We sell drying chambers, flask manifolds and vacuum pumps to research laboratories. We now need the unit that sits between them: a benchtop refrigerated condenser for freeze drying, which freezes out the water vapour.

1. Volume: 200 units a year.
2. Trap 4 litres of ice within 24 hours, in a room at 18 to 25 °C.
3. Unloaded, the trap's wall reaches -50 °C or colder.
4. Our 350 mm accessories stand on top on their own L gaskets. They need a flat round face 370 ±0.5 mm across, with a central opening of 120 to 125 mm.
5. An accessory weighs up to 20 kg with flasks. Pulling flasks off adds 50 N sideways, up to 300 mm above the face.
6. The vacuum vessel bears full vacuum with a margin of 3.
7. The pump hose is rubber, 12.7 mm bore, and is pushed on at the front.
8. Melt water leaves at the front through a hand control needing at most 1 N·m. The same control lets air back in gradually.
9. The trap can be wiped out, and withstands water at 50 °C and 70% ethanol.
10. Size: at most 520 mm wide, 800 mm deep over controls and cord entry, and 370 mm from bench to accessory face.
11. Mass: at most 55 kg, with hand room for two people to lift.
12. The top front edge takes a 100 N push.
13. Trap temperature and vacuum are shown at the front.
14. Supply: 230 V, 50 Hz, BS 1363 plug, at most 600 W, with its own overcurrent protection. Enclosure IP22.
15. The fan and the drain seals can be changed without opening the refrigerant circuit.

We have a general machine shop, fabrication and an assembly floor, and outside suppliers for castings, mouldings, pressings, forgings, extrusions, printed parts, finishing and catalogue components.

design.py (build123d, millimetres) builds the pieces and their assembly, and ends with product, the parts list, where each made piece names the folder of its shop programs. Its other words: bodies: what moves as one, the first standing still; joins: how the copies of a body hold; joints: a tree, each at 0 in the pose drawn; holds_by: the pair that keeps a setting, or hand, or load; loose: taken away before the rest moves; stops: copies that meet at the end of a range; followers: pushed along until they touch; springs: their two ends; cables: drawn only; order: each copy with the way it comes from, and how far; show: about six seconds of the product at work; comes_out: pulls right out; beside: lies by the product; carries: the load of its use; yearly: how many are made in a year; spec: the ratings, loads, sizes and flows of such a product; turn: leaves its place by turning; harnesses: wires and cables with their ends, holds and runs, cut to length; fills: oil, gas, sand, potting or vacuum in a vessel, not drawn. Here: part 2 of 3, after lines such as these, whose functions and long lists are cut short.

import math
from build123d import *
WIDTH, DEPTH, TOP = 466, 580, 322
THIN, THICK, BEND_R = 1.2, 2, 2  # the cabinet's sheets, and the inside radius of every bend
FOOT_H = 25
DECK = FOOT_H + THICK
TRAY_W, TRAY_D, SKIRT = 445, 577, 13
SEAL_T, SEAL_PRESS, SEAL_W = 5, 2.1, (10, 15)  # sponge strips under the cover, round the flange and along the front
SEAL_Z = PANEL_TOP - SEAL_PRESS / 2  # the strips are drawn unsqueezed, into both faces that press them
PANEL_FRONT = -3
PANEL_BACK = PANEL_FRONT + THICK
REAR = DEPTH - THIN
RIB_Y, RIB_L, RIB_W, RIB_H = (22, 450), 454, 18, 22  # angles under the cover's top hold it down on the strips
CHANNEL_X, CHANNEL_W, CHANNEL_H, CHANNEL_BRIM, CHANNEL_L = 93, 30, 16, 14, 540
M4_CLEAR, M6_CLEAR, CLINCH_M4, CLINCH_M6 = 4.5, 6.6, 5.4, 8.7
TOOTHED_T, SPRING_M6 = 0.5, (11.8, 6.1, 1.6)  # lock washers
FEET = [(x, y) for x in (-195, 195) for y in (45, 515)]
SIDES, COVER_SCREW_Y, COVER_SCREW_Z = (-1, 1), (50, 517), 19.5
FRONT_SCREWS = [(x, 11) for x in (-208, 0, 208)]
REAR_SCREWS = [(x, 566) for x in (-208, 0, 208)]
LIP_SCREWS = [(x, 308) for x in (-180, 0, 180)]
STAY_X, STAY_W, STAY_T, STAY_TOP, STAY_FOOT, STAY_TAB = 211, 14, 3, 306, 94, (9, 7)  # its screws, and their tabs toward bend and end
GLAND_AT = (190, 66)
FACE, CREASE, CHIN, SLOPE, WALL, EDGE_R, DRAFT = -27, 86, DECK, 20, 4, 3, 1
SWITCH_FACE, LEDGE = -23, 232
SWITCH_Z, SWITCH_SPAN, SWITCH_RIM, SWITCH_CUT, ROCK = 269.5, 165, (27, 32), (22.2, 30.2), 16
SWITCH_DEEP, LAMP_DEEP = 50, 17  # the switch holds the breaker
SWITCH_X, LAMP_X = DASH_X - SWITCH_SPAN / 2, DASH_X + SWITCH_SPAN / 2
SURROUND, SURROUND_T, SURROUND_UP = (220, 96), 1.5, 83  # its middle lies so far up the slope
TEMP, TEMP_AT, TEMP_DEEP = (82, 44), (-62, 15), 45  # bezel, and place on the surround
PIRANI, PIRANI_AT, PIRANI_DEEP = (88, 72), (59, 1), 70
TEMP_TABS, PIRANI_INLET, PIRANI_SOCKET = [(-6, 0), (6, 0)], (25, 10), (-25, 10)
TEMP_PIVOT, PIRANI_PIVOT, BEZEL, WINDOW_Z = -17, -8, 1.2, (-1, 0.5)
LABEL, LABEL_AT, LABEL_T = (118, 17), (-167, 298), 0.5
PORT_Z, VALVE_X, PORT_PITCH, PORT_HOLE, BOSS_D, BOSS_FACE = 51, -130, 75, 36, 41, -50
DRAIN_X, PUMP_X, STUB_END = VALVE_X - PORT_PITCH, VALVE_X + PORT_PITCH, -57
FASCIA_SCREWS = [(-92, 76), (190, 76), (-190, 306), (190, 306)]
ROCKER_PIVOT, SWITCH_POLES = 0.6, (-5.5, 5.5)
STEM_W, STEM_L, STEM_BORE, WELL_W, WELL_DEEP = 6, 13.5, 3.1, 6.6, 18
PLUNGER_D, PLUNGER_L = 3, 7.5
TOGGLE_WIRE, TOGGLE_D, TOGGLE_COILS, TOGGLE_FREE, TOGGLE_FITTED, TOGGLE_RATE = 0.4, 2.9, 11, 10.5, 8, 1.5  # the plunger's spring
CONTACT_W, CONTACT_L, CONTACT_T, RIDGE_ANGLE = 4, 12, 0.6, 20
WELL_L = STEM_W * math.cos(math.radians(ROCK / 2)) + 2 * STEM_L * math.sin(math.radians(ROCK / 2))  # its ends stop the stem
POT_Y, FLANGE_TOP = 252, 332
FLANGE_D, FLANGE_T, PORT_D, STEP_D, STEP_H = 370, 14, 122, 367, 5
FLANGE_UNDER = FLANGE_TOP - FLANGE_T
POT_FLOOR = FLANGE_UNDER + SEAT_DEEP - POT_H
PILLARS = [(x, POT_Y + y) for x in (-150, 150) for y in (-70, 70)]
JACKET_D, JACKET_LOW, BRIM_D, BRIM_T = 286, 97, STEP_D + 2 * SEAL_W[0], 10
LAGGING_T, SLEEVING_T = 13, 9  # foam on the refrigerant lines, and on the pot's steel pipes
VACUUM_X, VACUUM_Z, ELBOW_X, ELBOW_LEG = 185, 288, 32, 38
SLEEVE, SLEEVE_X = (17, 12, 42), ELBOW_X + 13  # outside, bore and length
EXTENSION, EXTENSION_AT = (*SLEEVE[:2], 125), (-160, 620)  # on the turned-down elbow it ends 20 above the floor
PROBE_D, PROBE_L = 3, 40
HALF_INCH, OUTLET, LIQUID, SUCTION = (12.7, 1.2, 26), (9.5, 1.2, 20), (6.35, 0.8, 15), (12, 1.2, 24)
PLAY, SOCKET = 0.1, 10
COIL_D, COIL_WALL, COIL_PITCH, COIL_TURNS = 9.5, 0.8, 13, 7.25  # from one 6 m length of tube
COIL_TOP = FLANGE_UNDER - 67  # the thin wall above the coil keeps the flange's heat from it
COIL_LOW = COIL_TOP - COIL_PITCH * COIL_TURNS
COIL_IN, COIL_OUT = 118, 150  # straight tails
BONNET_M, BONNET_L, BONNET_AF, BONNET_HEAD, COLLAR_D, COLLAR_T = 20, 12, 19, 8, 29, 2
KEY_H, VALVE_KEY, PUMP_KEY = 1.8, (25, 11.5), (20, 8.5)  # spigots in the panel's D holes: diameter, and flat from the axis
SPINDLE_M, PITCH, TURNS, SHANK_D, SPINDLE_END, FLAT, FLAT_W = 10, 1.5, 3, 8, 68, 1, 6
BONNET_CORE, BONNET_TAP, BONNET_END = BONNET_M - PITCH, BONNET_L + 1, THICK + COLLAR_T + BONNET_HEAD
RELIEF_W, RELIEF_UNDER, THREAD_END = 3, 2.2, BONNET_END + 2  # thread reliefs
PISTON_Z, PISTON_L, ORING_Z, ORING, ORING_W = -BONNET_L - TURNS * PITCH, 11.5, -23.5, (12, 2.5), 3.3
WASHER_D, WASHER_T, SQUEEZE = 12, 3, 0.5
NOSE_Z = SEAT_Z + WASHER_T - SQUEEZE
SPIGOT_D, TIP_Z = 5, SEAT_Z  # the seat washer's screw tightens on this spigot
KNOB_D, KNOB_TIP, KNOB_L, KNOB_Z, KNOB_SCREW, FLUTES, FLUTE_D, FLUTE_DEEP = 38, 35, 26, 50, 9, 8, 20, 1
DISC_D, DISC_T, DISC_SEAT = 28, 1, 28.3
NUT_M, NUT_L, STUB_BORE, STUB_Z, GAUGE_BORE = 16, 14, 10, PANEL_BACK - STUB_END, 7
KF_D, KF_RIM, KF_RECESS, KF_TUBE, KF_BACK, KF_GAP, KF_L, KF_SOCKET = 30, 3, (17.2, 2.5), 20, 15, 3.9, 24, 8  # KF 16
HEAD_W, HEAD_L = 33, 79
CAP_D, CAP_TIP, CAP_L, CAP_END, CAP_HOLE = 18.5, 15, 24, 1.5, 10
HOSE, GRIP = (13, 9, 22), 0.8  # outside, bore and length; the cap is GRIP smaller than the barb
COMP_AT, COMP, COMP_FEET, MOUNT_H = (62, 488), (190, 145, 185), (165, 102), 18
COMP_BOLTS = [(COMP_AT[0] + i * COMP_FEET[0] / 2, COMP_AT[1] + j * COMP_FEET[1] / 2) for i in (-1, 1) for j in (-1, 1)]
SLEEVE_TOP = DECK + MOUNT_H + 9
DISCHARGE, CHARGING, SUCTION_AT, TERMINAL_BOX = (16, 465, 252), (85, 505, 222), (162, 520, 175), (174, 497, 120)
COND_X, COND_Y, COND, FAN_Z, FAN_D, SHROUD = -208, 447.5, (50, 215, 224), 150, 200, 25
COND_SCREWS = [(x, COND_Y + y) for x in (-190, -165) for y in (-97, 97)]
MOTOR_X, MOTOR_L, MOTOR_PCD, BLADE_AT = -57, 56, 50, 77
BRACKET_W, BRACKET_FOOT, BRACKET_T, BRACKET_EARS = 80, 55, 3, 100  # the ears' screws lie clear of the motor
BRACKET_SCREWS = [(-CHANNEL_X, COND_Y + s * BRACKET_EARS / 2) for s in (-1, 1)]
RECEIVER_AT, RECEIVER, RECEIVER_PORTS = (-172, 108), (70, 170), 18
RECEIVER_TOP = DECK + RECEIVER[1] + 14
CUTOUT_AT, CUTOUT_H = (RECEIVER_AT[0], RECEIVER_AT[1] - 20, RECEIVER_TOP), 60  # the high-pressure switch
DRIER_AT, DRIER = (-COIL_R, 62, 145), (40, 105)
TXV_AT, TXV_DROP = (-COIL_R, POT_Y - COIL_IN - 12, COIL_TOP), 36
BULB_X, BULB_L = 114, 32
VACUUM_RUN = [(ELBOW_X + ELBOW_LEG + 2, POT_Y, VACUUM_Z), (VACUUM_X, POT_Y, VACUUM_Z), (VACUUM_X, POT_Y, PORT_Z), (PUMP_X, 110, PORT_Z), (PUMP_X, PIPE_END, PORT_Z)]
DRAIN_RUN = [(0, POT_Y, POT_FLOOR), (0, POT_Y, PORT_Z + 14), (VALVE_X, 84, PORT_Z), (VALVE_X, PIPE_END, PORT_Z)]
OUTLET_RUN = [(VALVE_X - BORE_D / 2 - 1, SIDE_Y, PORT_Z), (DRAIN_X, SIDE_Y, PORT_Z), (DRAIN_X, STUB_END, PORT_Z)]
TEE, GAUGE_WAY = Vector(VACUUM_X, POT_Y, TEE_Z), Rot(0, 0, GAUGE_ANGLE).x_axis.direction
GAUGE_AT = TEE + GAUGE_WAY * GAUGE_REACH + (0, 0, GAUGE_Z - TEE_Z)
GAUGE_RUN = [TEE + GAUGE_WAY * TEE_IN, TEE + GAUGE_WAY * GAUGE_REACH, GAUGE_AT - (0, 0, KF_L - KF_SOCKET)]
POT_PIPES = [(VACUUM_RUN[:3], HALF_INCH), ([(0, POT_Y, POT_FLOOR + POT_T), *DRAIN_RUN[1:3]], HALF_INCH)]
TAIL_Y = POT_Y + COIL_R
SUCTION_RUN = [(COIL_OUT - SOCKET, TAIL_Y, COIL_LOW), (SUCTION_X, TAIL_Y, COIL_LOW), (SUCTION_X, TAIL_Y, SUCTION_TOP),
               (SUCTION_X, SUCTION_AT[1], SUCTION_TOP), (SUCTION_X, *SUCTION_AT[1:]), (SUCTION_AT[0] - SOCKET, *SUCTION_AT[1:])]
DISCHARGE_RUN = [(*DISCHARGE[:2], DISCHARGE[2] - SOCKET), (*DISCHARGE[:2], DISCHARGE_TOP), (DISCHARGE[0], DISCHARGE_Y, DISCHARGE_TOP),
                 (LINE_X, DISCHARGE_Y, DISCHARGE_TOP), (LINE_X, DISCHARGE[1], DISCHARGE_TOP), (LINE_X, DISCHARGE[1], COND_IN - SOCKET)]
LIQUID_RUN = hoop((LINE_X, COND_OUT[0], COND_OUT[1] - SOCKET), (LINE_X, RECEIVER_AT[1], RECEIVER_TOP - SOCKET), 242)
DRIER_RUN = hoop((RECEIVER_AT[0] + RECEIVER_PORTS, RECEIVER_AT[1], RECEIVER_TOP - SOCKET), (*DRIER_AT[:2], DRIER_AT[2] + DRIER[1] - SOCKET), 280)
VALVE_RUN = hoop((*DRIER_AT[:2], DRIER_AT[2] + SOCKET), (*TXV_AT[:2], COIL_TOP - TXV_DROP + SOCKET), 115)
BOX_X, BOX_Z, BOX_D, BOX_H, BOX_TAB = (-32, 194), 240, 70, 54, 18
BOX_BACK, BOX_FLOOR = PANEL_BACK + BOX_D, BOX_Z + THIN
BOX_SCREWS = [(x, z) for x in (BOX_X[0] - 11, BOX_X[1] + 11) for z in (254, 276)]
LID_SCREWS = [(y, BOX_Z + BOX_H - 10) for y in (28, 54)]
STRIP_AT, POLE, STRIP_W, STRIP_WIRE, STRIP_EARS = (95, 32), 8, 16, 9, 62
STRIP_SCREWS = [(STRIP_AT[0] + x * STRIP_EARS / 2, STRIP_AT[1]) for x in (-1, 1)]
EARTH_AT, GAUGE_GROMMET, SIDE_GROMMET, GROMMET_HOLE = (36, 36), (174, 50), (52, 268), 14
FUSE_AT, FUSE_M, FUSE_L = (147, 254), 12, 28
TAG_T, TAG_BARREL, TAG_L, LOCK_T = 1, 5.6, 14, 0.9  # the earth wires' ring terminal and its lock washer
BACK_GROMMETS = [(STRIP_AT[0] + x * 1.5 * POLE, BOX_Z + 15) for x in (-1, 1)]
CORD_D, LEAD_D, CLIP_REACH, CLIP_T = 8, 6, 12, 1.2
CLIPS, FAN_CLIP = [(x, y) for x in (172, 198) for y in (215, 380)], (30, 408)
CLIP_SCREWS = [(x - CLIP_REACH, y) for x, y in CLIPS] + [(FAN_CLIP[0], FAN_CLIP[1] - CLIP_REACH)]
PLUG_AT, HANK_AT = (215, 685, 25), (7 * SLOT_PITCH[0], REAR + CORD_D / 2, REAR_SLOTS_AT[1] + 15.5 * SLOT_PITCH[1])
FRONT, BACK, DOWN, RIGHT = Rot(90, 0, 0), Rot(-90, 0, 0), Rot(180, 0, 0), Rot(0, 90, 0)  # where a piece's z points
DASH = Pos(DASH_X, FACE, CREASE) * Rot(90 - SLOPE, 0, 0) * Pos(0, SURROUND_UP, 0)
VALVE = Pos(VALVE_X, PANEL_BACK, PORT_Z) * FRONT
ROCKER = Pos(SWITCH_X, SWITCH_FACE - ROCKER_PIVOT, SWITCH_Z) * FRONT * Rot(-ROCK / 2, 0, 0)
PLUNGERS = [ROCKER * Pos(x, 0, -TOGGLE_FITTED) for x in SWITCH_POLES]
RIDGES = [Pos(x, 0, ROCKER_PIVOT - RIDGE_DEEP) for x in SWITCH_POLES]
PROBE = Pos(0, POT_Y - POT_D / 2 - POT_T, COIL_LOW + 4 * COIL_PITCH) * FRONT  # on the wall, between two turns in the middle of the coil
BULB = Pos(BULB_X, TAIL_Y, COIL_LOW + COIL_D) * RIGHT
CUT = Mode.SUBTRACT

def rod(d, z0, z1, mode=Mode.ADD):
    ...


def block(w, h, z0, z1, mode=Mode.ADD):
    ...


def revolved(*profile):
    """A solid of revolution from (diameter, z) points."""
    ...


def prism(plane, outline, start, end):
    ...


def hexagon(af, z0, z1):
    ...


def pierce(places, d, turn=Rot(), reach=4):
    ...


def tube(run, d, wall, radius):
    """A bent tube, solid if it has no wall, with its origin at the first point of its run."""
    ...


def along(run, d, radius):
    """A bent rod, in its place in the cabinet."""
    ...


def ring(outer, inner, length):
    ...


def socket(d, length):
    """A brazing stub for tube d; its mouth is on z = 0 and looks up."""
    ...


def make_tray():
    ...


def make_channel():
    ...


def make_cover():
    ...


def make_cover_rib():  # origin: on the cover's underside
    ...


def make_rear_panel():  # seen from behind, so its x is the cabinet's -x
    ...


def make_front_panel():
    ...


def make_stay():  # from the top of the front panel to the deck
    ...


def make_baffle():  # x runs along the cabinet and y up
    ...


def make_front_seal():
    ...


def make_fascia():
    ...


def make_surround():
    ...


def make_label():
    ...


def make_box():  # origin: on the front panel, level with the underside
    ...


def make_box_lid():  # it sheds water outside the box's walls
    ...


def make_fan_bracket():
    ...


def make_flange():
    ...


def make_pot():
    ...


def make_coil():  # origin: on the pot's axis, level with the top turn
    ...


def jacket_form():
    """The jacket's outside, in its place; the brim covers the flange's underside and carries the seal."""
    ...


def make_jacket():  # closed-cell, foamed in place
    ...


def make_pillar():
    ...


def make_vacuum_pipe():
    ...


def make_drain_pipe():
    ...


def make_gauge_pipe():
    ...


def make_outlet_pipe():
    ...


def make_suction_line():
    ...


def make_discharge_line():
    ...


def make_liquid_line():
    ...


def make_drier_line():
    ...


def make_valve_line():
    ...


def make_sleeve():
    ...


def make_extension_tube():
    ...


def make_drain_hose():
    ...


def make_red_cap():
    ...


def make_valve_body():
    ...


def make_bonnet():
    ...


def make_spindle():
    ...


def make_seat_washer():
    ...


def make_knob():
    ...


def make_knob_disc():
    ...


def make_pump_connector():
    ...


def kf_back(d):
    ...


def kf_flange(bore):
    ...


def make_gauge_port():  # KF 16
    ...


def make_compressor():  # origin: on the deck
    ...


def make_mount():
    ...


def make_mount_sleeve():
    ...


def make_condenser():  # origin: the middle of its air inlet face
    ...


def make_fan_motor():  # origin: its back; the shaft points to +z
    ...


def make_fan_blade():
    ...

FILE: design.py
def make_receiver():
    with BuildPart() as receiver:
        rod(RECEIVER[0], 0, RECEIVER[1])
        fillet(receiver.edges().filter_by(GeomType.CIRCLE), 10)
        offset(amount=-2, mode=CUT)
        rod(8, -14, 0)
        with Locations((0, 0, RECEIVER_TOP - DECK)), Locations((-RECEIVER_PORTS, 0), (RECEIVER_PORTS, 0), (0, CUTOUT_AT[1] - RECEIVER_AT[1])):
            add(socket(LIQUID[0], 16))
    return receiver.part


def make_pressure_switch():  # a cartridge on a brazing stub
    return revolved((0, -SOCKET), (LIQUID[0], -SOCKET), (LIQUID[0], 30), (14, 30), (14, 36), (24, 36), (24, CUTOUT_H), (0, CUTOUT_H))


def make_drier():
    with BuildPart() as drier:
        rod(DRIER[0], 16, DRIER[1] - 16)
        fillet(drier.edges().filter_by(GeomType.CIRCLE), 10)
        with Locations(DOWN, Pos(0, 0, DRIER[1])):
            add(socket(LIQUID[0], 18))
    return drier.part


def make_expansion_valve():
    with BuildPart() as valve:
        block(18, 18, -20, 14)
        add(revolved((0, 14), (12, 14), (12, 19), (42, 22), (42, 25), (12, 29), (0, 29)))  # diaphragm head
        with Locations(Pos(0, 0, -TXV_DROP) * DOWN):
            add(socket(LIQUID[0], 18))
        with Locations(Pos(0, 12 + SOCKET, 0) * BACK):
            add(socket(COIL_D, 14))
        with Locations(FRONT):  # superheat adjuster
            rod(14, 8, 20)
    return valve.part


def make_bulb():
    return make_stud(COIL_D, -BULB_L / 2, BULB_L / 2)


def make_bulb_clip():  # round the bulb and the coil's tail
    with BuildPart() as clip:
        with BuildSketch(), Locations((-COIL_D / 2, 0)):
            SlotCenterToCenter(COIL_D, COIL_D + 1.2)
            SlotCenterToCenter(COIL_D, COIL_D, mode=CUT)
        extrude(amount=5, both=True)
    return clip.part


def make_suction_lagging():  # from the jacket over tail and bulb to the compressor
    d, wall, radius = SUCTION
    tail = Pos(0, TAIL_Y, COIL_LOW) * RIGHT
    with BuildPart() as lagging:
        add(along([(0, TAIL_Y, COIL_LOW), *SUCTION_RUN[1:-1], SUCTION_AT], d + 2 * LAGGING_T, radius))
        add(BULB * make_stud(COIL_D + 2 * LAGGING_T, -BULB_L / 2 - LAGGING_T, BULB_L / 2 + LAGGING_T))
        for solid in (jacket_form(), along(SUCTION_RUN, d, radius), tail * make_stud(COIL_D, 0, COIL_OUT), BULB * Pos(PLAY, 0) * make_bulb()):
            add(solid, mode=CUT)
    return lagging.part


def make_valve_lagging():  # round the expansion valve, and along the tail to the jacket
    with BuildPart() as lagging:
        rod(62, -28, 40)
        with Locations(BACK):
            rod(COIL_D + 2 * LAGGING_T, 0, COIL_IN)
            rod(COIL_D + PLAY, 0, COIL_IN, CUT)
        rod(LIQUID[0] + PLAY, -TXV_DROP, 0, CUT)
        add([make_expansion_valve(), Pos(TXV_AT).inverse() * jacket_form()], mode=CUT)
    return lagging.part


def make_pipe_lagging(run, size, last):
    """On a steel pipe, from the jacket to `last` past its first bend."""
    (a, b, c), (d, wall, radius) = map(Vector, run), size
    return Pos(a) * tube([a, b, b + (c - b).normalized() * last], d + 2 * SLEEVING_T, SLEEVING_T, radius) - jacket_form()


# ---- Bought: vacuum parts
def make_elbow():  # 1/2 inch hose barbs; one leg along z, one along x
    leg = revolved((0, 0), (13, 0), (13, 11), (16, 11), (16, 13), (11.5, 13), (11.5, ELBOW_LEG - 15), (14, ELBOW_LEG - 15), (12, ELBOW_LEG), (0, ELBOW_LEG))
    with BuildPart() as elbow:
        Box(14, 14, 14)
        fillet(elbow.edges(), 3)
        with Locations(Rot(), RIGHT):
            add(leg)
            rod(9, -4, ELBOW_LEG, CUT)
    return elbow.part


def make_centring_ring():  # KF 16
    return revolved((16, -4), (17, -4), (17, -KF_GAP / 2), (18, -KF_GAP / 2), (18, KF_GAP / 2), (17, KF_GAP / 2), (17, 4), (16, 4))


def make_o_ring(bore, cord):
    with BuildPart() as seal:
        Torus((bore + cord) / 2, cord / 2)
    return seal.part


def make_clamp_half():  # KF 16
    wide = lambda d: KF_GAP / 2 + kf_back(d)
    with BuildPart() as half:
        add(revolved((22, -8), (45, -8), (45, 8), (22, 8), (22, wide(22)), (32, wide(32)), (32, -wide(32)), (22, -wide(22))))
        with Locations((28, 0), (-28, 0)):
            Box(16, 18, 16)
        pierce([(29, 0, 0), (-29, 0, 0)], 4.5, FRONT, 10)
        split(bisect_by=Plane.ZX.offset(1))
    return half.part


def make_gauge_head():  # KF 16
    with BuildPart() as head:
        add(revolved(*kf_flange(16), (KF_TUBE, 28), (0, 28), (0, 26), (16, 26)))
        with BuildSketch(Plane.XY.offset(28)):
            RectangleRounded(HEAD_W, HEAD_W, 4)
        extrude(amount=HEAD_L - 28)
    return head.part


# ---- Bought: instruments and electrical parts; z points out of the panel
def make_meter_case(size, deep, tabs):
    w, h = (v - 2 * BEZEL for v in size)
    with BuildPart() as case:
        block(*size, 0, 1)
        block(w - 0.3, h - 0.3, -deep, 0)
        for s in (-1, 1):  # spring catches
            add(prism(Plane.XZ, [(s * (w / 2 - 0.3), -SURROUND_T), (s * (w / 2 + 0.75), -SURROUND_T), (s * (w / 2 - 0.3), -10)], -0.4 * h, 0.4 * h))
        block(w - 2, h - 2, -5, 1, CUT)
        for z0, z1 in ((-6, -5), WINDOW_Z):  # grooves for dial and window
            block(w - 1.2, h - 1.2, z0, z1, CUT)
        for tab in tabs:
            with Locations(tab):
                block(0.8, 6.3, -deep - 9, -deep)
    return case.part


def make_meter_window(size):
    with BuildPart() as window:
        block(*(v - 2 * BEZEL - 1.2 for v in size), *WINDOW_Z)
    return window.part


def make_temperature_dial():
    w, h = (v - 2 * BEZEL - 2 for v in TEMP)
    with BuildPart() as dial:
        block(w + 0.8, h + 0.8, -6, -5)
        with Locations((0, -44)):
            for count, long in ((41, 3), (11, 5)):
                with PolarLocations(56 + long / 2, count, 56, 68, endpoint=True):
                    block(long, 0.4, -5.3, -5, CUT)
        with Locations((0, TEMP_PIVOT)):
            rod(1.6, -6, -5, CUT)
        with Locations(*[(s * (w / 2 - 9), 3 - h / 2) for s in (-1, 1)]):  # the dial's two screws
            rod(5, -5, -3.5)
    return dial.part


def make_pirani_dial():
    w, h = (v - 2 * BEZEL - 2 for v in PIRANI)
    with BuildPart() as dial:
        block(w + 0.8, h + 0.8, -6, -5)
        with Locations((0, PIRANI_PIVOT, -5.3)):
            for r in (29, 32):
                add(ring(2 * r + 0.7, 2 * r - 0.7, 1), mode=CUT)
            for r, count in ((27.5, 9), (34, 15)):
                with PolarLocations(r, count, -22, 224, endpoint=True):
                    block(3, 0.4, 0, 1, CUT)
        with Locations((0, 5 - h / 2)):
            block(w, 10, -6, -1.5)
        with Locations((0, PIRANI_PIVOT)):  # the cover over the movement
            rod(20, -2.5, -1.5)
            rod(1.6, -6, -5, CUT)
            with Locations((0, -10)):
                block(20, 20, -2.5, -1.5)
        with Locations((8 - w / 2, h / 2 - 6)):  # supply LED
            rod(5, -5, -3)
    return dial.part


def make_needle(long):
    with BuildPart() as needle:
        rod(1.5, -6, -3.4)
        with Locations((long / 2, 0)):
            block(long, 0.7, -4, -3.4)
    return needle.part


def switch_tabs(rows):
    return [(x, y) for y in rows for x in SWITCH_POLES]


def make_switch_housing(rows, deep):
    w, h = SWITCH_CUT
    with BuildPart() as housing:
        block(*SWITCH_RIM, 0, 2.2)
        chamfer(housing.faces().sort_by(Axis.Z)[-1].edges(), 0.8)
        block(w - 0.3, h - 0.3, -deep, 0)
        for s in (-1, 1):  # spring catches
            add(prism(Plane.YZ, [(s * (h / 2 - 0.3), -WALL), (s * (h / 2 + 0.5), -WALL), (s * (h / 2 - 0.3), -12)], -5, 5))
        block(18.4, 23, -6, 2.2, CUT)
        with Locations(Pos(0, 0, ROCKER_PIVOT) * RIGHT):
            rod(1.7, -10.3, 10.3, CUT)
        with Locations(*switch_tabs(rows)):
            block(0.8, 6.3, -deep - 9, -deep)
    return housing.part


def make_contact_blade():  # origin: where its flanks meet; it is drawn fixed, without its contacts and the breaker's trip
    angle = math.radians(RIDGE_ANGLE)
    crest, drop = -CONTACT_T / 2 / math.cos(angle), CONTACT_L / 2 * math.tan(angle)
    with BuildPart() as blade:
        with BuildSketch(Plane.YZ):
            with BuildLine():
                FilletPolyline((-CONTACT_L / 2, crest - drop), (0, crest), (CONTACT_L / 2, crest - drop), radius=1.5 * CONTACT_T)
            trace(line_width=CONTACT_T)
        extrude(amount=CONTACT_W / 2, both=True)
    return blade.part


def make_fridge_switch():
    with BuildPart() as housing:
        add(make_switch_housing((-6, 6), SWITCH_DEEP))
        with Locations(*[(x, 0, ROCKER_PIVOT) for x in SWITCH_POLES]):  # a well for each pole
            block(WELL_W, WELL_L, -WELL_DEEP, 0, CUT)
        add([ridge * make_contact_blade() for ridge in RIDGES], mode=CUT)
    return housing.part


def make_rocker():  # origin: on its pivot
    with BuildPart() as rocker:
        add(prism(Plane.YZ, [(0, 3), (10.6, 4.8), (11, -2.5), (-11, -2.5), (-10.6, 4.8)], -9, 9))
        with Locations(RIGHT):
            rod(1.6, -10.2, 10.2)
        with Locations(*[(x, 0) for x in SWITCH_POLES]):  # stems that hold the springs and guide the plungers
            block(STEM_W, STEM_W, -STEM_L, 0)
            rod(STEM_BORE, -STEM_L, 0, CUT)
    return rocker.part


def make_switch_plunger():  # origin: on its spring's seat
    with BuildPart() as plunger:
        rod(PLUNGER_D, PLUNGER_D / 2 - PLUNGER_L, 0)
        with Locations((0, 0, PLUNGER_D / 2 - PLUNGER_L)):
            Sphere(PLUNGER_D / 2)
    return plunger.part


def make_toggle_spring():
    return ring(TOGGLE_D, TOGGLE_D - 2 * TOGGLE_WIRE, TOGGLE_FITTED)


def make_lens():
    with BuildPart() as lens:
        block(18.4, 23, -6, 3)
        with GridLocations(2, 1, 9, 1):
            block(0.8, 23, 2.5, 3, CUT)
    return lens.part


def make_terminal_strip():
    with BuildPart() as strip:
        block(STRIP_EARS + 10, 12, 0, 4)
        block(6 * POLE, STRIP_W, 0, 18)
        with GridLocations(POLE, 1, 6, 1):
            pierce([(0, 0, STRIP_WIRE)], 3.4, FRONT, STRIP_W)
            with Locations((0, -4), (0, 4)):
                rod(4.5, 14, 18, CUT)
        pierce([(x - STRIP_AT[0], 0) for x, y in STRIP_SCREWS], M4_CLEAR)
    return strip.part


def make_fuse_holder():  # for a 5 x 20 fuse under its screw cap
    with BuildPart() as holder:
        add(revolved((0, -FUSE_L), (10, -FUSE_L), (10, -10), (FUSE_M, -10), (FUSE_M, 0), (15, 0), (15, 3), (12, 3), (12, 10), (0, 10)))
        with GridLocations(6, 1, 2, 1):
            block(0.5, 2.8, -FUSE_L - 5, -FUSE_L)
    return holder.part


def make_ring_terminal():  # M4
    with BuildPart() as terminal:
        rod(8, 0, TAG_T)
        with Locations((4.5, 0)):
            block(9, 3.4, 0, TAG_T)
        rod(4.3, 0, TAG_T, CUT)
        add(Pos(TAG_L - 6, 0, TAG_BARREL / 2) * RIGHT * ring(TAG_BARREL, TAG_BARREL - 2 * TAG_T, 6))
    return terminal.part


def make_plug():  # BS 1363; the cord leaves to -y
    with BuildPart() as plug:
        with BuildSketch() as outline:
            Polygon((-17, -25), (17, -25), (26, -15), (24, 25), (-24, 25), (-26, -15), align=None)
            fillet(outline.vertices().group_by(Axis.Y)[-1], 16)
        extrude(amount=22)
        fillet(plug.edges().group_by(Axis.Z)[0], 3)
        with Locations((-11.1, -9), (11.1, -9)):
            block(6.35, 4, 22, 39.7)
        with Locations((0, 13.2)):
            block(4, 8, 22, 44.7)
    return plug.part


def make_gland():
    with BuildPart() as gland:
        add(revolved((0, -8), (16, -8), (16, 0), (15.2, 0), (15.2, 5.5), (21.2, 5.5), (21.2, 19), (20, 22), (15.2, 25), (0, 25)))
        add(hexagon(19, 0, 3.5))
        rod(CORD_D, -8, 25, CUT)
    return gland.part


def make_grommet():
    return revolved((10, 2), (18, 2), (18, 0), (GROMMET_HOLE, 0), (GROMMET_HOLE, -1.5), (18, -1.5), (18, -3.5), (10, -3.5))


def make_clip(d):
    r = d / 2 + CLIP_T
    with BuildPart() as clip:
        with BuildSketch(Plane.XZ):
            Rectangle(CLIP_REACH + 5, 2 * CLIP_T, align=(Align.MAX, Align.MIN))
            with Locations((0, r)):
                Circle(r)
                Circle(d / 2, mode=CUT)
        extrude(amount=5, both=True)
        pierce([(-CLIP_REACH, 0)], 4.4)
    return clip.part


def make_foot():
    with BuildPart() as foot:
        add(revolved((6.4, 0), (38, 0), (32, -FOOT_H), (13, -FOOT_H), (13, -7), (6.4, -7)))
        fillet(foot.edges().group_by(Axis.Z)[0].sort_by(SortBy.LENGTH)[-1], 2)
    return foot.part


# ---- Bought: fasteners
def make_pan_screw(d, long):
    head, high = {3: (5.6, 2.4), 4: (8, 3.1), 4.2: (8, 3.5), 6: (12, 4.6)}[d]
    with BuildPart() as screw:
        add(revolved((0, -long), (0.8 * d, -long), (d, 0.1 * d - long), (d, 0), (head, 0), (head, 0.45 * high), (0.85 * head, 0.8 * high), (0.6 * head, high), (0, high)))
        with PolarLocations(0, 2, 0, 180):
            block(d, 0.2 * d, 0.4 * high, high, CUT)
    return screw.part


def make_panel_screw(long):  # M4; its captive toothed washer locks it, and bites through the paint to earth the panel
    with BuildPart() as screw:
        add(Pos(0, 0, TOOTHED_T) * make_pan_screw(4, long))
        rod(8, 0, TOOTHED_T)  # teeth left off
    return screw.part


def make_cap_screw(long):  # M6
    with BuildPart() as screw:
        rod(6, -long, 0)
        rod(10, 0, 6)
        add(hexagon(5, 2.7, 6), mode=CUT)
    return screw.part


def make_stud(d, z0, z1):
    with BuildPart() as stud:
        rod(d, z0, z1)
    return stud.part


def make_nut(d, af, high):
    with BuildPart() as nut:
        add(hexagon(af, 0, high))
        rod(d, 0, high, CUT)
    return nut.part


def make_clinch_nut(d, shank, body, high):
    return revolved((d, -0.9), (shank, -0.9), (shank, 0), (body, 0), (body, high), (d, high))


if __name__ == "__main__":
    m4x8, m4x10, channel, pillar, foot, mount, sleeve = make_panel_screw(8), make_panel_screw(10), make_channel(), make_pillar(), make_foot(), make_mount(), make_mount_sleeve()
    clinch4, clinch6, grommet, clip, half = make_clinch_nut(4, CLINCH_M4, 7.9, 2), make_clinch_nut(6, CLINCH_M6, 11, 4), make_grommet(), make_clip(CORD_D), make_clamp_half()
    temp, pirani = DASH * Pos(*TEMP_AT), DASH * Pos(*PIRANI_AT)
    switch, lamp = (Pos(x, SWITCH_FACE, SWITCH_Z) * FRONT for x in (SWITCH_X, LAMP_X))
    joint, fuse = Pos(GAUGE_AT) * Rot(0, 0, -90) * Pos(0, 0, KF_GAP / 2), Pos(FUSE_AT[0], BOX_BACK, FUSE_AT[1]) * BACK
    motor = Pos(MOTOR_X, COND_Y, FAN_Z) * Rot(0, -90, 0)
    assembly = Compound(children=[
        Pos(0, 0, DECK) * make_tray(),  # Tray-1
        *[Pos(x, TRAY_D / 2, FOOT_H) * channel for x in (-CHANNEL_X, CHANNEL_X)],  # Channel
        *[Pos(*p, DECK) * clinch6 for p in FEET],  # Tray nut
        *[Pos(*p, FOOT_H) * DOWN * clinch6 for p in COMP_BOLTS],  # Tray nut
        *[Pos(*p, FOOT_H) * DOWN * clinch4 for p in BRACKET_SCREWS + CLIP_SCREWS],  # Deck nut
        *[Pos(*p, FOOT_H) * foot for p in FEET],  # Foot
        *[Pos(*p, FOOT_H - 7) * DOWN * make_pan_screw(6, 16) for p in FEET],  # Foot screw
        Pos(0, POT_Y, POT_FLOOR) * make_pot(),  # Pot-1
        Pos(0, POT_Y, FLANGE_UNDER) * make_flange(),  # Flange-1
        Pos(0, POT_Y, COIL_TOP) * make_coil(),  # Evaporator coil-1
        Pos(VACUUM_RUN[0]) * make_vacuum_pipe(),  # Vacuum pipe-1
        Pos(DRAIN_RUN[0]) * make_drain_pipe(),  # Drain pipe-1
        Pos(OUTLET_RUN[0]) * make_outlet_pipe(),  # Outlet pipe-1
        VALVE * make_valve_body(),  # Valve body-1
        Pos(PUMP_X, PANEL_BACK, PORT_Z) * FRONT * make_pump_connector(),  # Pump connector-1
        Pos(GAUGE_RUN[0]) * make_gauge_pipe(),  # Gauge pipe-1
        Pos(GAUGE_AT) * DOWN * make_gauge_port(),  # Gauge port-1
        PROBE * make_stud(PROBE_D, 0, PROBE_L),  # Thermocouple-1
        make_jacket(),  # Foam jacket-1
        make_pipe_lagging(*POT_PIPES[0], 80),  # Vacuum lagging-1
        make_pipe_lagging(*POT_PIPES[1], 80),  # Drain lagging-1
        Pos(0, POT_Y, SEAL_Z) * ring(BRIM_D, STEP_D, SEAL_T),  # Flange seal-1
        *[Pos(*p, FLANGE_UNDER + 6) * make_stud(6, -20, 0) for p in PILLARS],  # Pillar stud
        *[Pos(*p, DECK) * pillar for p in PILLARS],  # Pillar
        *[Pos(*p, FOOT_H) * DOWN * ring(*SPRING_M6) for p in PILLARS],  # Spring washer
        *[Pos(*p, FOOT_H - SPRING_M6[2]) * DOWN * make_cap_screw(16) for p in PILLARS],  # Pillar screw
        Pos(*COMP_AT, DECK) * make_compressor(),  # Compressor-1
        *[Pos(*p, DECK) * mount for p in COMP_BOLTS],  # Compressor grommet
        *[Pos(*p, DECK) * sleeve for p in COMP_BOLTS],  # Grommet sleeve
        *[Pos(*p, SLEEVE_TOP) * ring(*SPRING_M6) for p in COMP_BOLTS],  # Spring washer
        *[Pos(*p, SLEEVE_TOP + SPRING_M6[2]) * make_cap_screw(35) for p in COMP_BOLTS],  # Compressor screw
        Pos(COND_X, COND_Y, FAN_Z) * make_condenser(),  # Condenser-1
        *[Pos(*p, FOOT_H) * DOWN * m4x8 for p in COND_SCREWS],  # Condenser screw
        Pos(MOTOR_X, COND_Y, DECK) * make_fan_bracket(),  # Fan bracket-1
        motor * make_fan_motor(),  # Fan motor-1
        motor * Pos(0, 0, BLADE_AT) * make_fan_blade(),  # Fan blade-1
        *[Pos(MOTOR_X + BRACKET_T, COND_Y + s * MOTOR_PCD / 2, FAN_Z) * RIGHT * m4x10 for s in (-1, 1)],  # Motor screw
        *[Pos(*p, DECK + BRACKET_T) * m4x8 for p in BRACKET_SCREWS],  # Bracket screw
        Pos(*RECEIVER_AT, DECK) * make_receiver(),  # Receiver-1
        Pos(*RECEIVER_AT, FOOT_H) * DOWN * (make_nut(8, 13, 6.8) + ring(12, 8, 9.2)),  # Receiver nut-1
        Pos(CUTOUT_AT) * make_pressure_switch(),  # Pressure switch-1
        Pos(DRIER_AT) * make_drier(),  # Filter drier-1
        Pos(TXV_AT) * make_expansion_valve(),  # Expansion valve-1
        BULB * make_bulb(),  # Sensing bulb-1
        BULB * Pos(COIL_D, 0) * make_bulb_clip(),  # Bulb clip-1
        Pos(DISCHARGE_RUN[0]) * make_discharge_line(),  # Discharge line-1
        Pos(LIQUID_RUN[0]) * make_liquid_line(),  # Liquid line-1
        Pos(DRIER_RUN[0]) * make_drier_line(),  # Drier line-1
        Pos(VALVE_RUN[0]) * make_valve_line(),  # Valve line-1
        Pos(SUCTION_RUN[0]) * make_suction_line(),  # Suction line-1
        make_suction_lagging(),  # Suction lagging-1
        Pos(TXV_AT) * make_valve_lagging(),  # Valve lagging-1
        Pos(0, PANEL_FRONT, 0) * FRONT * make_front_panel(),  # Front panel-1
        *[Pos(*p, DECK + THICK) * clinch4 for p in FRONT_SCREWS],  # Front nut
        *[Pos(x, PANEL_FRONT, z) * FRONT * clinch4 for x, z in BOX_SCREWS],  # Front nut
        *[Pos(*p, FOOT_H) * DOWN * m4x8 for p in FRONT_SCREWS],  # Front screw
        *[Pos(s * STAY_X, 0) * make_stay() for s in SIDES],  # Stay
        *[Pos(s * STAY_X, STAY_FOOT, FOOT_H) * DOWN * m4x8 for s in SIDES],  # Stay screw
        *[Pos(s * STAY_X, PANEL_FRONT, STAY_TOP) * FRONT * m4x8 for s in SIDES],  # Stay screw
        Pos(0, PANEL_FRONT + SEAL_W[1] / 2, SEAL_Z) * make_front_seal(),  # Front seal-1

        Pos(PUMP_X, PANEL_FRONT, PORT_Z) * FRONT * make_nut(NUT_M, 24, 8),  # Connector nut-1
        VALVE * make_spindle(),  # Spindle-1
        VALVE * Pos(0, 0, ORING_Z) * make_o_ring(*ORING),  # Spindle O-ring-1
        VALVE * Pos(0, 0, NOSE_Z - WASHER_T) * make_seat_washer(),  # Seat washer-1
        VALVE * Pos(0, 0, TIP_Z) * DOWN * ring(7, 3.2, 0.5),  # Retaining washer-1
        VALVE * Pos(0, 0, TIP_Z - 0.5) * DOWN * make_pan_screw(3, 6),  # Washer screw-1
        VALVE * make_bonnet(),  # Bonnet-1
        joint * make_centring_ring(),  # Centring ring-1
        joint * make_o_ring(18, 5),  # Centring seal-1
        joint * Pos(0, 0, KF_GAP / 2) * make_gauge_head(),  # Pirani head-1
        *[joint * Rot(0, 0, a) * half for a in (0, 180)],  # Clamp half
        *[joint * Pos(x, 9, 0) * BACK * make_pan_screw(4, 25) for x in (-29, 29)],  # Clamp screw
        *[joint * Pos(x, -9, 0) * FRONT * make_nut(4, 7, 3.2) for x in (-29, 29)],  # Clamp nut
        make_fascia(),  # Fascia-1
        *[Pos(x, PANEL_BACK, z) * BACK * make_pan_screw(4.2, 13) for x, z in FASCIA_SCREWS],  # Fascia screw
        DASH * make_surround(),  # Gauge surround-1
        Pos(LABEL_AT[0], FACE, LABEL_AT[1]) * FRONT * make_label(),  # Name label-1
        temp * make_meter_case(TEMP, TEMP_DEEP, TEMP_TABS),  # Temperature meter-1
        temp * make_temperature_dial(),  # Temperature dial-1
        temp * Pos(0, TEMP_PIVOT) * Rot(0, 0, 83) * make_needle(33),  # Temperature needle-1
        temp * make_meter_window(TEMP),  # Temperature window-1
        pirani * make_meter_case(PIRANI, PIRANI_DEEP, []),  # Pirani gauge-1
        pirani * make_meter_window(PIRANI),  # Pirani window-1
        pirani * make_pirani_dial(),  # Pirani dial-1
        pirani * Pos(0, PIRANI_PIVOT) * Rot(0, 0, -22) * make_needle(36),  # Pirani needle-1
        switch * make_fridge_switch(),  # Fridge switch-1
        ROCKER * make_rocker(),  # Rocker-1
        *[place * make_toggle_spring() for place in PLUNGERS],  # Toggle spring
        *[place * make_switch_plunger() for place in PLUNGERS],  # Switch plunger
        *[switch * ridge * make_contact_blade() for ridge in RIDGES],  # Contact blade
        lamp * make_switch_housing((0,), LAMP_DEEP),  # Mains lamp-1
        lamp * make_lens(),  # Lamp lens-1
        VALVE * Pos(0, 0, KNOB_Z) * make_knob(),  # Knob-1
        VALVE * Pos(0, FLAT - SHANK_D / 2 - 12, KNOB_Z + KNOB_SCREW) * FRONT * make_stud(4, -12, 0),  # Knob screw-1
        VALVE * Pos(0, 0, KNOB_Z + KNOB_L - DISC_T) * make_knob_disc(),  # Knob disc-1
        Pos(DRAIN_X, STUB_END - 1 + HOSE[2], PORT_Z) * FRONT * make_drain_hose(),  # Drain hose-1
        Pos(PUMP_X, STUB_END - CAP_END + CAP_L, PORT_Z) * FRONT * make_red_cap(),  # Red cap-1
        Pos(0, PANEL_BACK, BOX_Z) * make_box(),  # Electrical box-1
        *[Pos(*p, BOX_Z) * DOWN * clinch4 for p in STRIP_SCREWS],  # Box nut
        *[Pos(BOX_X[1] - THIN, *p) * RIGHT * DOWN * clinch4 for p in LID_SCREWS],  # Box nut
        Pos(*EARTH_AT, BOX_Z) * make_stud(4, 0, 12),  # Earth stud-1
        Pos(*EARTH_AT, BOX_FLOOR) * make_ring_terminal(),  # Ring terminal-1
        Pos(*EARTH_AT, BOX_FLOOR + TAG_T) * ring(7.6, 4.1, LOCK_T),  # Lock washer-1
        Pos(*EARTH_AT, BOX_FLOOR + TAG_T + LOCK_T) * make_nut(4, 7, 3.2),  # Earth nut-1
        Pos(*STRIP_AT, BOX_FLOOR) * make_terminal_strip(),  # Terminal strip-1
        *[Pos(*p, BOX_FLOOR + 4) * make_pan_screw(4, 8) for p in STRIP_SCREWS],  # Strip screw
        *[Pos(x, BOX_BACK, z) * BACK * grommet for x, z in BACK_GROMMETS],  # Grommet
        Pos(*GAUGE_GROMMET, BOX_FLOOR) * grommet,  # Grommet-3
        Pos(BOX_X[0], *SIDE_GROMMET) * RIGHT * DOWN * grommet,  # Grommet-4
        fuse * make_fuse_holder(),  # Fuse holder-1
        fuse * Pos(0, 0, -THIN) * DOWN * make_nut(FUSE_M, 15, 3),  # Holder nut-1
        *[Pos(x, PANEL_BACK + THIN, z) * BACK * m4x8 for x, z in BOX_SCREWS],  # Box screw
        Pos(0, PANEL_BACK, BOX_Z) * make_box_lid(),  # Box lid-1
        *[Pos(BOX_X[1] + THIN, *p) * RIGHT * m4x8 for p in LID_SCREWS],  # Lid screw
        *[Pos(*p, DECK) * clip for p in CLIPS],  # Cable clip
        Pos(*FAN_CLIP, DECK) * Rot(0, 0, 90) * make_clip(LEAD_D),  # Lead clip-1
        *[Pos(*p, DECK + 2 * CLIP_T) * make_pan_screw(4, 8) for p in CLIP_SCREWS],  # Clip screw
        Pos(0, REAR, 0) * Rot(0, 0, 180) * FRONT * make_rear_panel(),  # Rear panel-1
        *[Pos(x, REAR - THIN, z) * FRONT * clinch4 for x, z in LIP_SCREWS],  # Rear nut
        *[Pos(*p, DECK + THIN) * clinch4 for p in REAR_SCREWS],  # Rear nut
        *[Pos(*p, FOOT_H) * DOWN * m4x8 for p in REAR_SCREWS],  # Rear screw
        Pos(GLAND_AT[0], REAR, GLAND_AT[1]) * BACK * make_gland(),  # Cord gland-1
        Pos(GLAND_AT[0], REAR - THIN, GLAND_AT[1]) * FRONT * make_nut(16, 22, 5),  # Gland nut-1
        Pos(PLUG_AT) * Rot(0, 0, 90) * BACK * make_plug(),  # Mains plug-1
        Pos(0, 0, DECK) * make_cover(),  # Cover-1
        *[Pos(0, y, TOP - THIN) * make_cover_rib() for y in RIB_Y],  # Cover rib
        Plane.YZ.offset(THIN - WIDTH / 2).location * make_baffle(),  # Air baffle-1
        *[Pos(s * (TRAY_W / 2 + THIN), y, COVER_SCREW_Z) * Rot(0, 90 * s, 0) * m4x8 for s in SIDES for y in COVER_SCREW_Y],  # Cover screw
        *[Pos(x, DEPTH, z) * BACK * m4x8 for x, z in LIP_SCREWS],  # Cover screw
        Pos(ELBOW_X, POT_Y, VACUUM_Z) * make_elbow(),  # Elbow-1
        Pos(SLEEVE_X, POT_Y, VACUUM_Z) * RIGHT * make_sleeve(),  # Elbow sleeve-1
        Pos(*EXTENSION_AT, EXTENSION[0] / 2) * RIGHT * make_extension_tube(),  # Extension tube-1
    ])


def made(name, material, finish, **more):
    return {name: {"folder": name.lower().replace(" ", "_"), "material": material, "finish": finish, **more}}


def unit(what, **parts):
    """The pieces of one bought unit: name = (material, finish, grams)."""
    return {name.replace("_", " "): {"bought": what, "material": m, "finish": f, "grams": g} for name, (m, f, g) in parts.items()}


def standard(size, *names):
    return {name: {"bought": size} for name in names}


def thread(male, d, pitch, a, b):
    return {"male": male, "d": d, "pitch": pitch, "from": list(a), "to": list(b)}


def copies(name, first, last):
    return [f"{name}-{i}" for i in range(first, last + 1)]


def put(names, way=None, travel=40, **more):
    return {"put": [names] if isinstance(names, str) else names, **({"from": list(way), "travel": travel} if way else {}), **more}


def on_dash(at, x, y, z):
    return list((DASH * Pos(*at) * Pos(x, y, z)).position)


UP, UNDER, AHEAD, BEHIND, LEFTWARD, RIGHTWARD = (0, 0, 1), (0, 0, -1), (0, -1, 0), (0, 1, 0), (-1, 0, 0), (1, 0, 0)
DASH_OUT, DASH_IN = list(Plane(DASH).z_dir), list(-Plane(DASH).z_dir)
PAINT, STEEL, STAINLESS = "#d9d9d3 paint", "steel DC01", "stainless steel 316"
PANEL_SCREWS = ("Condenser screw", "Bracket screw", "Front screw", "Stay screw", "Box screw", "Lid screw", "Rear screw", "Cover screw")

pieces = {
    **made("Tray", STEEL, PAINT), **made("Channel", STEEL, PAINT), **made("Cover", STEEL, PAINT), **made("Cover rib", STEEL, PAINT), **made("Rear panel", STEEL, PAINT), **made("Front panel", STEEL, "zinc steel"),
    **made("Electrical box", STEEL, "zinc steel"), **made("Box lid", STEEL, "zinc steel"), **made("Fan bracket", STEEL, "zinc steel"), **made("Stay", STEEL, "zinc steel"),
    **made("Fascia", "cast polyurethane", PAINT), **made("Gauge surround", "ABS", "#c6c9da plastic"), **made("Name label", "PET", "#ddd6c8 plastic"),
    **made("Flange", STAINLESS, "stainless"), **made("Pot", STAINLESS, "stainless"), **made("Pillar", "phenolic laminate", "brown plastic"),
    **made("Vacuum pipe", STAINLESS, "stainless"), **made("Drain pipe", STAINLESS, "stainless"), **made("Outlet pipe", STAINLESS, "stainless"), **made("Gauge pipe", STAINLESS, "stainless"),
    **made("Evaporator coil", "copper", "copper"), **made("Suction line", "copper", "copper"), **made("Discharge line", "copper", "copper"),
    **made("Liquid line", "copper", "copper"), **made("Drier line", "copper", "copper"), **made("Valve line", "copper", "copper"),
    **made("Foam jacket", "foam", "black foam"), **made("Air baffle", "foam", "black foam"),
    **made("Valve body", STAINLESS, "stainless", threads=[thread(False, BONNET_M, PITCH, (0, 0, KEY_H), (0, 0, -BONNET_TAP))]),
    **made("Bonnet", "brass C360", "brass", threads=[thread(True, BONNET_M, PITCH, (0, 0, -BONNET_L), (0, 0, -1)), thread(False, SPINDLE_M, PITCH, (0, 0, -BONNET_L), (0, 0, BONNET_END))]),
    **made("Spindle", STAINLESS, "stainless", threads=[thread(True, SPINDLE_M, PITCH, (0, 0, PISTON_Z + RELIEF_W), (0, 0, THREAD_END))]),
    **made("Seat washer", "rubber EPDM", "black rubber"), **made("Knob", "ABS", "black plastic"), **made("Knob disc", "ABS", "#d8d3ca plastic"),
    **made("Pump connector", STAINLESS, "stainless"), **made("Gauge port", STAINLESS, "stainless"),
    **made("Red cap", "silicone", "#b3161f rubber"), **made("Drain hose", "silicone", "#96501e rubber"), **made("Elbow sleeve", "silicone", "#7a2a1c rubber"), **made("Extension tube", "silicone", "#7a2a1c rubber"),
    **unit("hermetic low-temperature compressor for R452A, 1/3 hp 14 cm3, 230 V 400 W, with relay, capacitor, thermal overload and mounts", Compressor=("mild steel S235", "black paint", 10200), Compressor_grommet=("rubber NR", "black rubber", 12), Grommet_sleeve=("mild steel S235", "zinc steel", 9)),
    **unit("finned air-cooled condenser 215 x 224 x 50 with shroud, 6.35 sockets", Condenser=("copper", "aluminium", 1600)),
    **unit("condenser fan 200 mm with shaded-pole motor 230 V 30 W", Fan_motor=("aluminium", "black paint", 900), Fan_blade=("aluminium", "aluminium", 90)),
    **unit("liquid receiver 0.6 l, 6.35 sockets", Receiver=("mild steel S235", "black paint", 750)),
    **unit("high-pressure cut-out switch, opens at 23 bar, manual reset, 230 V 6 A, with leads and 6.35 stub", Pressure_switch=("brass CW617N", "brass", 45)),
    **unit("filter drier, 6.35 sockets", Filter_drier=("copper", "copper", 160)),
    **unit("thermostatic expansion valve for R452A, -60 to -25 C, with bulb, 6.35 x 9.5 sockets", Expansion_valve=("brass CW617N", "brass", 220), Sensing_bulb=("copper", "copper", 20)),
    **{f"{name} lagging": {"bought": f"self-adhesive closed-cell foam insulating tape, {metres} m", "material": "foam", "finish": "black foam", "grams": 9 * metres}
       for name, metres in (("Suction", 4), ("Valve", 2), ("Vacuum", 0.6), ("Drain", 0.5))},
    **{f"{name} seal": {"bought": f"self-adhesive closed-cell EPDM sponge strip {w} x {SEAL_T}, 20 kPa at 25%", "material": "foam", "finish": "black foam", "grams": g} for name, w, g in zip(("Flange", "Front"), SEAL_W, (9, 5))},
    **unit("type E thermocouple probe 3 x 40 with lead", Thermocouple=("stainless steel 304", "stainless", 2)),
    **unit("moving-coil panel meter for type E thermocouple, -100 to 100 C", Temperature_meter=("ABS", "#1c2240 plastic", 110), Temperature_dial=("aluminium", "white paint", 8), Temperature_needle=("aluminium", "black paint", 0.05), Temperature_window=("PC", "clear", 5)),
    **unit("Pirani panel gauge 230 V 5 W with fuse", Pirani_gauge=("ABS V0", "#1c2240 plastic", 380), Pirani_dial=("aluminium", "white paint", 20), Pirani_needle=("aluminium", "red paint", 0.05), Pirani_window=("PC", "clear", 10)),
    **unit("Pirani gauge head KF16", Pirani_head=("stainless steel 304", "grey paint", 107)),
    **unit("centring ring KF16 with FKM O-ring", Centring_ring=("stainless steel 304", "stainless", 3), Centring_seal=("rubber FKM", "black rubber", 2.6)),
    **unit("two-bolt clamp KF10/16", Clamp_half=("aluminium", "aluminium", 25)),
    **unit(f"lit rocker switch with thermal-magnetic breaker, 2-pole, 8 A, 230 V; compression springs of wire {TOGGLE_WIRE}, {TOGGLE_COILS} active coils, free length {TOGGLE_FREE} mm, {TOGGLE_RATE} N/mm",
           Fridge_switch=("PA6 V0", "black plastic", 49), Rocker=("PC", "#0b6650 plastic", 3.7), Toggle_spring=("spring steel", "steel", 0.1),
           Switch_plunger=("PA6 V0", "white plastic", 0.06), Contact_blade=("brass C260", "brass", 0.26)),
    **unit("neon indicator lamp 230 V 0.3 W", Mains_lamp=("PA6 V0", "black plastic", 10), Lamp_lens=("PC", "#0b6650 plastic", 3)),
    **unit("6-way screw terminal block with fixing ears, 450 V 24 A", Terminal_strip=("PA6 V0", "white plastic", 22)),
    **unit("panel fuse holder 5 x 20 with fuse T1A, 250 V", Fuse_holder=("PA6 V0", "black plastic", 7), Holder_nut=("PA6 V0", "black plastic", 0.5)),
    **unit("mains plug BS 1363 with 13 A fuse", Mains_plug=("PC V0", "white plastic", 55)),
    **unit("barbed hose elbow 1/2 inch", Elbow=("PP", "white plastic", 5)),
    **unit("rubber foot 38 x 25, screw hole M6, 36 kg", Foot=("rubber", "black rubber", 28)),
    "Grommet": {"bought": "rubber grommet for a 14 mm hole, 14 x 10, 1.5 mm panel", "material": "rubber", "finish": "black rubber", "grams": 1},
    **{name: {"bought": f"nylon cable clip for {d} mm, M4", "material": "PA6", "finish": "black plastic", "grams": 0.7, "flexible": True} for name, d in (("Cable clip", CORD_D), ("Lead clip", LEAD_D))},
    "Bulb clip": {"bought": "copper bulb clip", "material": "copper", "finish": "copper", "grams": 3, "flexible": True},
    "Gland nut": {"bought": "nylon locknut M16 x 1.5", "material": "PA6", "finish": "light grey plastic", "grams": 1.3, "threads": [thread(False, 16, 1.5, (0, 0, 0), (0, 0, 5))]},
    "Ring terminal": {"bought": "bare crimp ring terminal M4, DIN 46234, 2.5-6 mm2", "material": "copper", "finish": "tin", "grams": 0.9},
    "Lock washer": {"bought": "spring lock washer M4, DIN 127 B, 4.1 x 7.6 x 0.9", "material": "spring steel", "finish": "zinc steel", "grams": 0.2},
    "Spring washer": {"bought": "spring lock washer M6, DIN 127 B, 6.1 x 11.8 x 1.6", "material": "spring steel", "finish": "zinc steel", "grams": 0.9},
    "Spindle O-ring": {"bought": "ORING 12x2.5", "material": "rubber EPDM"},
    **{name: {"bought": size, "material": STAINLESS, "finish": "stainless"} for name, size in (("Washer screw", "ISO7045 M3x6"), ("Retaining washer", "ISO7089 M3"))},
    **{name: {"bought": f"pan head screw M4 x {long} with captive toothed lock washer", "material": "cold-heading steel C10C", "finish": "zinc steel", "grams": 1.6, "threads": [thread(True, 4, 0.7, (0, 0, 0), (0, 0, TOOTHED_T - long))]}
       for long, names in ((8, PANEL_SCREWS), (10, ["Motor screw"])) for name in names},
    **standard("ISO7045 M4x8", "Strip screw", "Clip screw"), **standard("ISO7045 M4x25", "Clamp screw"), **standard("ISO7045 M6x16", "Foot screw"),
    **standard("ISO4762 M6x16", "Pillar screw"), **standard("ISO4762 M6x35", "Compressor screw"), **standard("TAPPING 4.2x13", "Fascia screw"), **standard("ISO4026 M4x12", "Knob screw"),
    **standard("CLINCH M4", "Deck nut", "Front nut", "Box nut", "Rear nut"), **standard("CLINCH M6", "Tray nut"), **standard("ROD M6x20", "Pillar stud"), **standard("STUD M4x12", "Earth stud"),
    **standard("ISO4032 M4", "Earth nut", "Clamp nut"), **standard("ISO7040 M8", "Receiver nut"), **standard("ISO4035 M16x1.5", "Connector nut"), **standard("GLAND M16", "Cord gland"),
}
pieces["Receiver"]["threads"] = [thread(True, 8, 1.25, (0, 0, 0), (0, 0, -14))]
pieces["Fuse holder"]["threads"], pieces["Holder nut"]["threads"] = [thread(True, FUSE_M, 1, (0, 0, 0), (0, 0, -10))], [thread(False, FUSE_M, 1, (0, 0, 0), (0, 0, 3))]
pieces["Condenser"]["threads"] = [thread(False, 4, 0.7, *[(x - COND_X, y - COND_Y, DECK - FAN_Z + z) for z in (0, 4)]) for x, y in COND_SCREWS]
pieces["Fan motor"]["threads"] = [thread(False, 4, 0.7, *[(0, s * MOTOR_PCD / 2, z) for z in (0, 10)]) for s in (-1, 1)]

joins = [
    *[["Tray-1", c, "weld"] for c in copies("Channel", 1, 2)], *[["Cover-1", c, "weld"] for c in copies("Cover rib", 1, 2)],  # spot welds
    *[[c, f"{sheet}-1", "press"] for name, n, sheet in (  # self-clinching: the sheet flows into the shank's undercut
        ("Tray nut", 8, "Tray"), ("Deck nut", 7, "Tray"), ("Front nut", 7, "Front panel"), ("Box nut", 4, "Electrical box"), ("Rear nut", 6, "Rear panel"), ("Earth stud", 1, "Electrical box")) for c in copies(name, 1, n)],
    *[[f"{a}-1", f"{b}-1", "weld"] for a, b in (  # TIG
        ("Pot", "Flange"), ("Vacuum pipe", "Pot"), ("Drain pipe", "Pot"), ("Valve body", "Drain pipe"), ("Outlet pipe", "Valve body"), ("Pump connector", "Vacuum pipe"), ("Gauge pipe", "Vacuum pipe"), ("Gauge port", "Gauge pipe"))],
    *[[f"{a}-1", f"{b}-1", "solder"] for a, b in (  # soft solder on the pot; all joints in the refrigerant's way are silver brazed by torch
        ("Evaporator coil", "Pot"), ("Thermocouple", "Pot"), ("Expansion valve", "Evaporator coil"), ("Suction line", "Evaporator coil"), ("Suction line", "Compressor"),
        ("Discharge line", "Compressor"), ("Discharge line", "Condenser"), ("Liquid line", "Condenser"), ("Liquid line", "Receiver"),
        ("Pressure switch", "Receiver"), ("Drier line", "Receiver"), ("Drier line", "Filter drier"), ("Valve line", "Filter drier"), ("Valve line", "Expansion valve"))],
    ["Foam jacket-1", "Pot-1", "overmould"],
    *[[f"{a}-1", f"{b}-1", "glue"] for a, b in (
        ("Foam jacket", "Flange"), ("Suction lagging", "Suction line"), ("Valve lagging", "Expansion valve"), ("Vacuum lagging", "Vacuum pipe"), ("Drain lagging", "Drain pipe"),
        *[(f"{name} lagging", "Foam jacket") for name in ("Suction", "Valve", "Vacuum", "Drain")], ("Flange seal", "Foam jacket"), ("Front seal", "Front panel"), ("Air baffle", "Cover"))],
    *[["Bulb clip-1", c, "clamp"] for c in ("Sensing bulb-1", "Evaporator coil-1")], *[[half, c, "clamp"] for half in copies("Clamp half", 1, 2) for c in ("Pirani head-1", "Gauge port-1")],
    ["Gauge surround-1", "Fascia-1", "glue"], ["Name label-1", "Fascia-1", "glue"], ["Knob disc-1", "Knob-1", "glue"],
    ["Temperature meter-1", "Gauge surround-1", "snap"], ["Pirani gauge-1", "Gauge surround-1", "snap"], ["Fridge switch-1", "Fascia-1", "snap"], ["Mains lamp-1", "Fascia-1", "snap"],
    ["Drain hose-1", "Outlet pipe-1", "press"], ["Elbow sleeve-1", "Elbow-1", "press"],  # rubber stretched over the tube and the barb, drawn unstretched
]

PAST_FLANGE = [[0, 0, 240], [0, 30, 0], [0, 0, 80]]
ONTO_GAUGE, BEHIND_GAUGE = [[0, 0, 20], [80, 0, 0]], [[-13, 0, 0], [0, 0, -100], [120, 0, 0]]
METER_PARTS = ("dial", "needle", "window")
TOGGLE_SPRINGS, DETENTS = copies("Toggle spring", 1, 2), [[f"Switch plunger-{n}", f"Contact blade-{n}"] for n in (1, 2)]
order = [
    # clinch nuts are pressed in before their sheet is coated
    put("Tray-1"), put(copies("Tray nut", 1, 4), UP), put(copies("Tray nut", 5, 8) + copies("Deck nut", 1, 7), UNDER), put(copies("Channel", 1, 2), UNDER),
    {"group": "chamber", "steps": [
        put("Flange-1"), put("Pot-1", UNDER), put("Evaporator coil-1", UNDER, 200),  # slid on here, but soldered once the pipes are welded and passivated
        put("Vacuum pipe-1", RIGHTWARD, 260), put("Drain pipe-1", path=[[0, 0, -40], [-200, 0, 0]]), put("Gauge pipe-1", GAUGE_WAY, 120),
        put("Valve body-1", AHEAD), put("Outlet pipe-1", LEFTWARD), put("Pump connector-1", AHEAD), put("Gauge port-1", path=ONTO_GAUGE), put("Thermocouple-1", AHEAD, 100),
        put("Expansion valve-1", AHEAD, 120), put("Suction line-1", RIGHTWARD, 100),
        put(copies("Pillar stud", 1, 4), UNDER, 20), put("Foam jacket-1", in_place="poured"), put(copies("Pillar", 1, 4), UNDER, 300),
        put([f"{name} lagging-1" for name in ("Vacuum", "Drain")], in_place="wound"),
        put(["Centring ring-1", "Centring seal-1"], path=ONTO_GAUGE), put("Pirani head-1", path=ONTO_GAUGE), put("Clamp half-1", RIGHTWARD, 80), put("Clamp half-2", path=BEHIND_GAUGE),
        put(copies("Clamp screw", 1, 2), RIGHTWARD, 80), put(copies("Clamp nut", 1, 2), path=BEHIND_GAUGE)]},
    put("@chamber", UP, 60), put(copies("Spring washer", 1, 4), UNDER), put(copies("Pillar screw", 1, 4), UNDER),
    put(copies("Foot", 1, 4), UNDER), put(copies("Foot screw", 1, 4), UNDER),
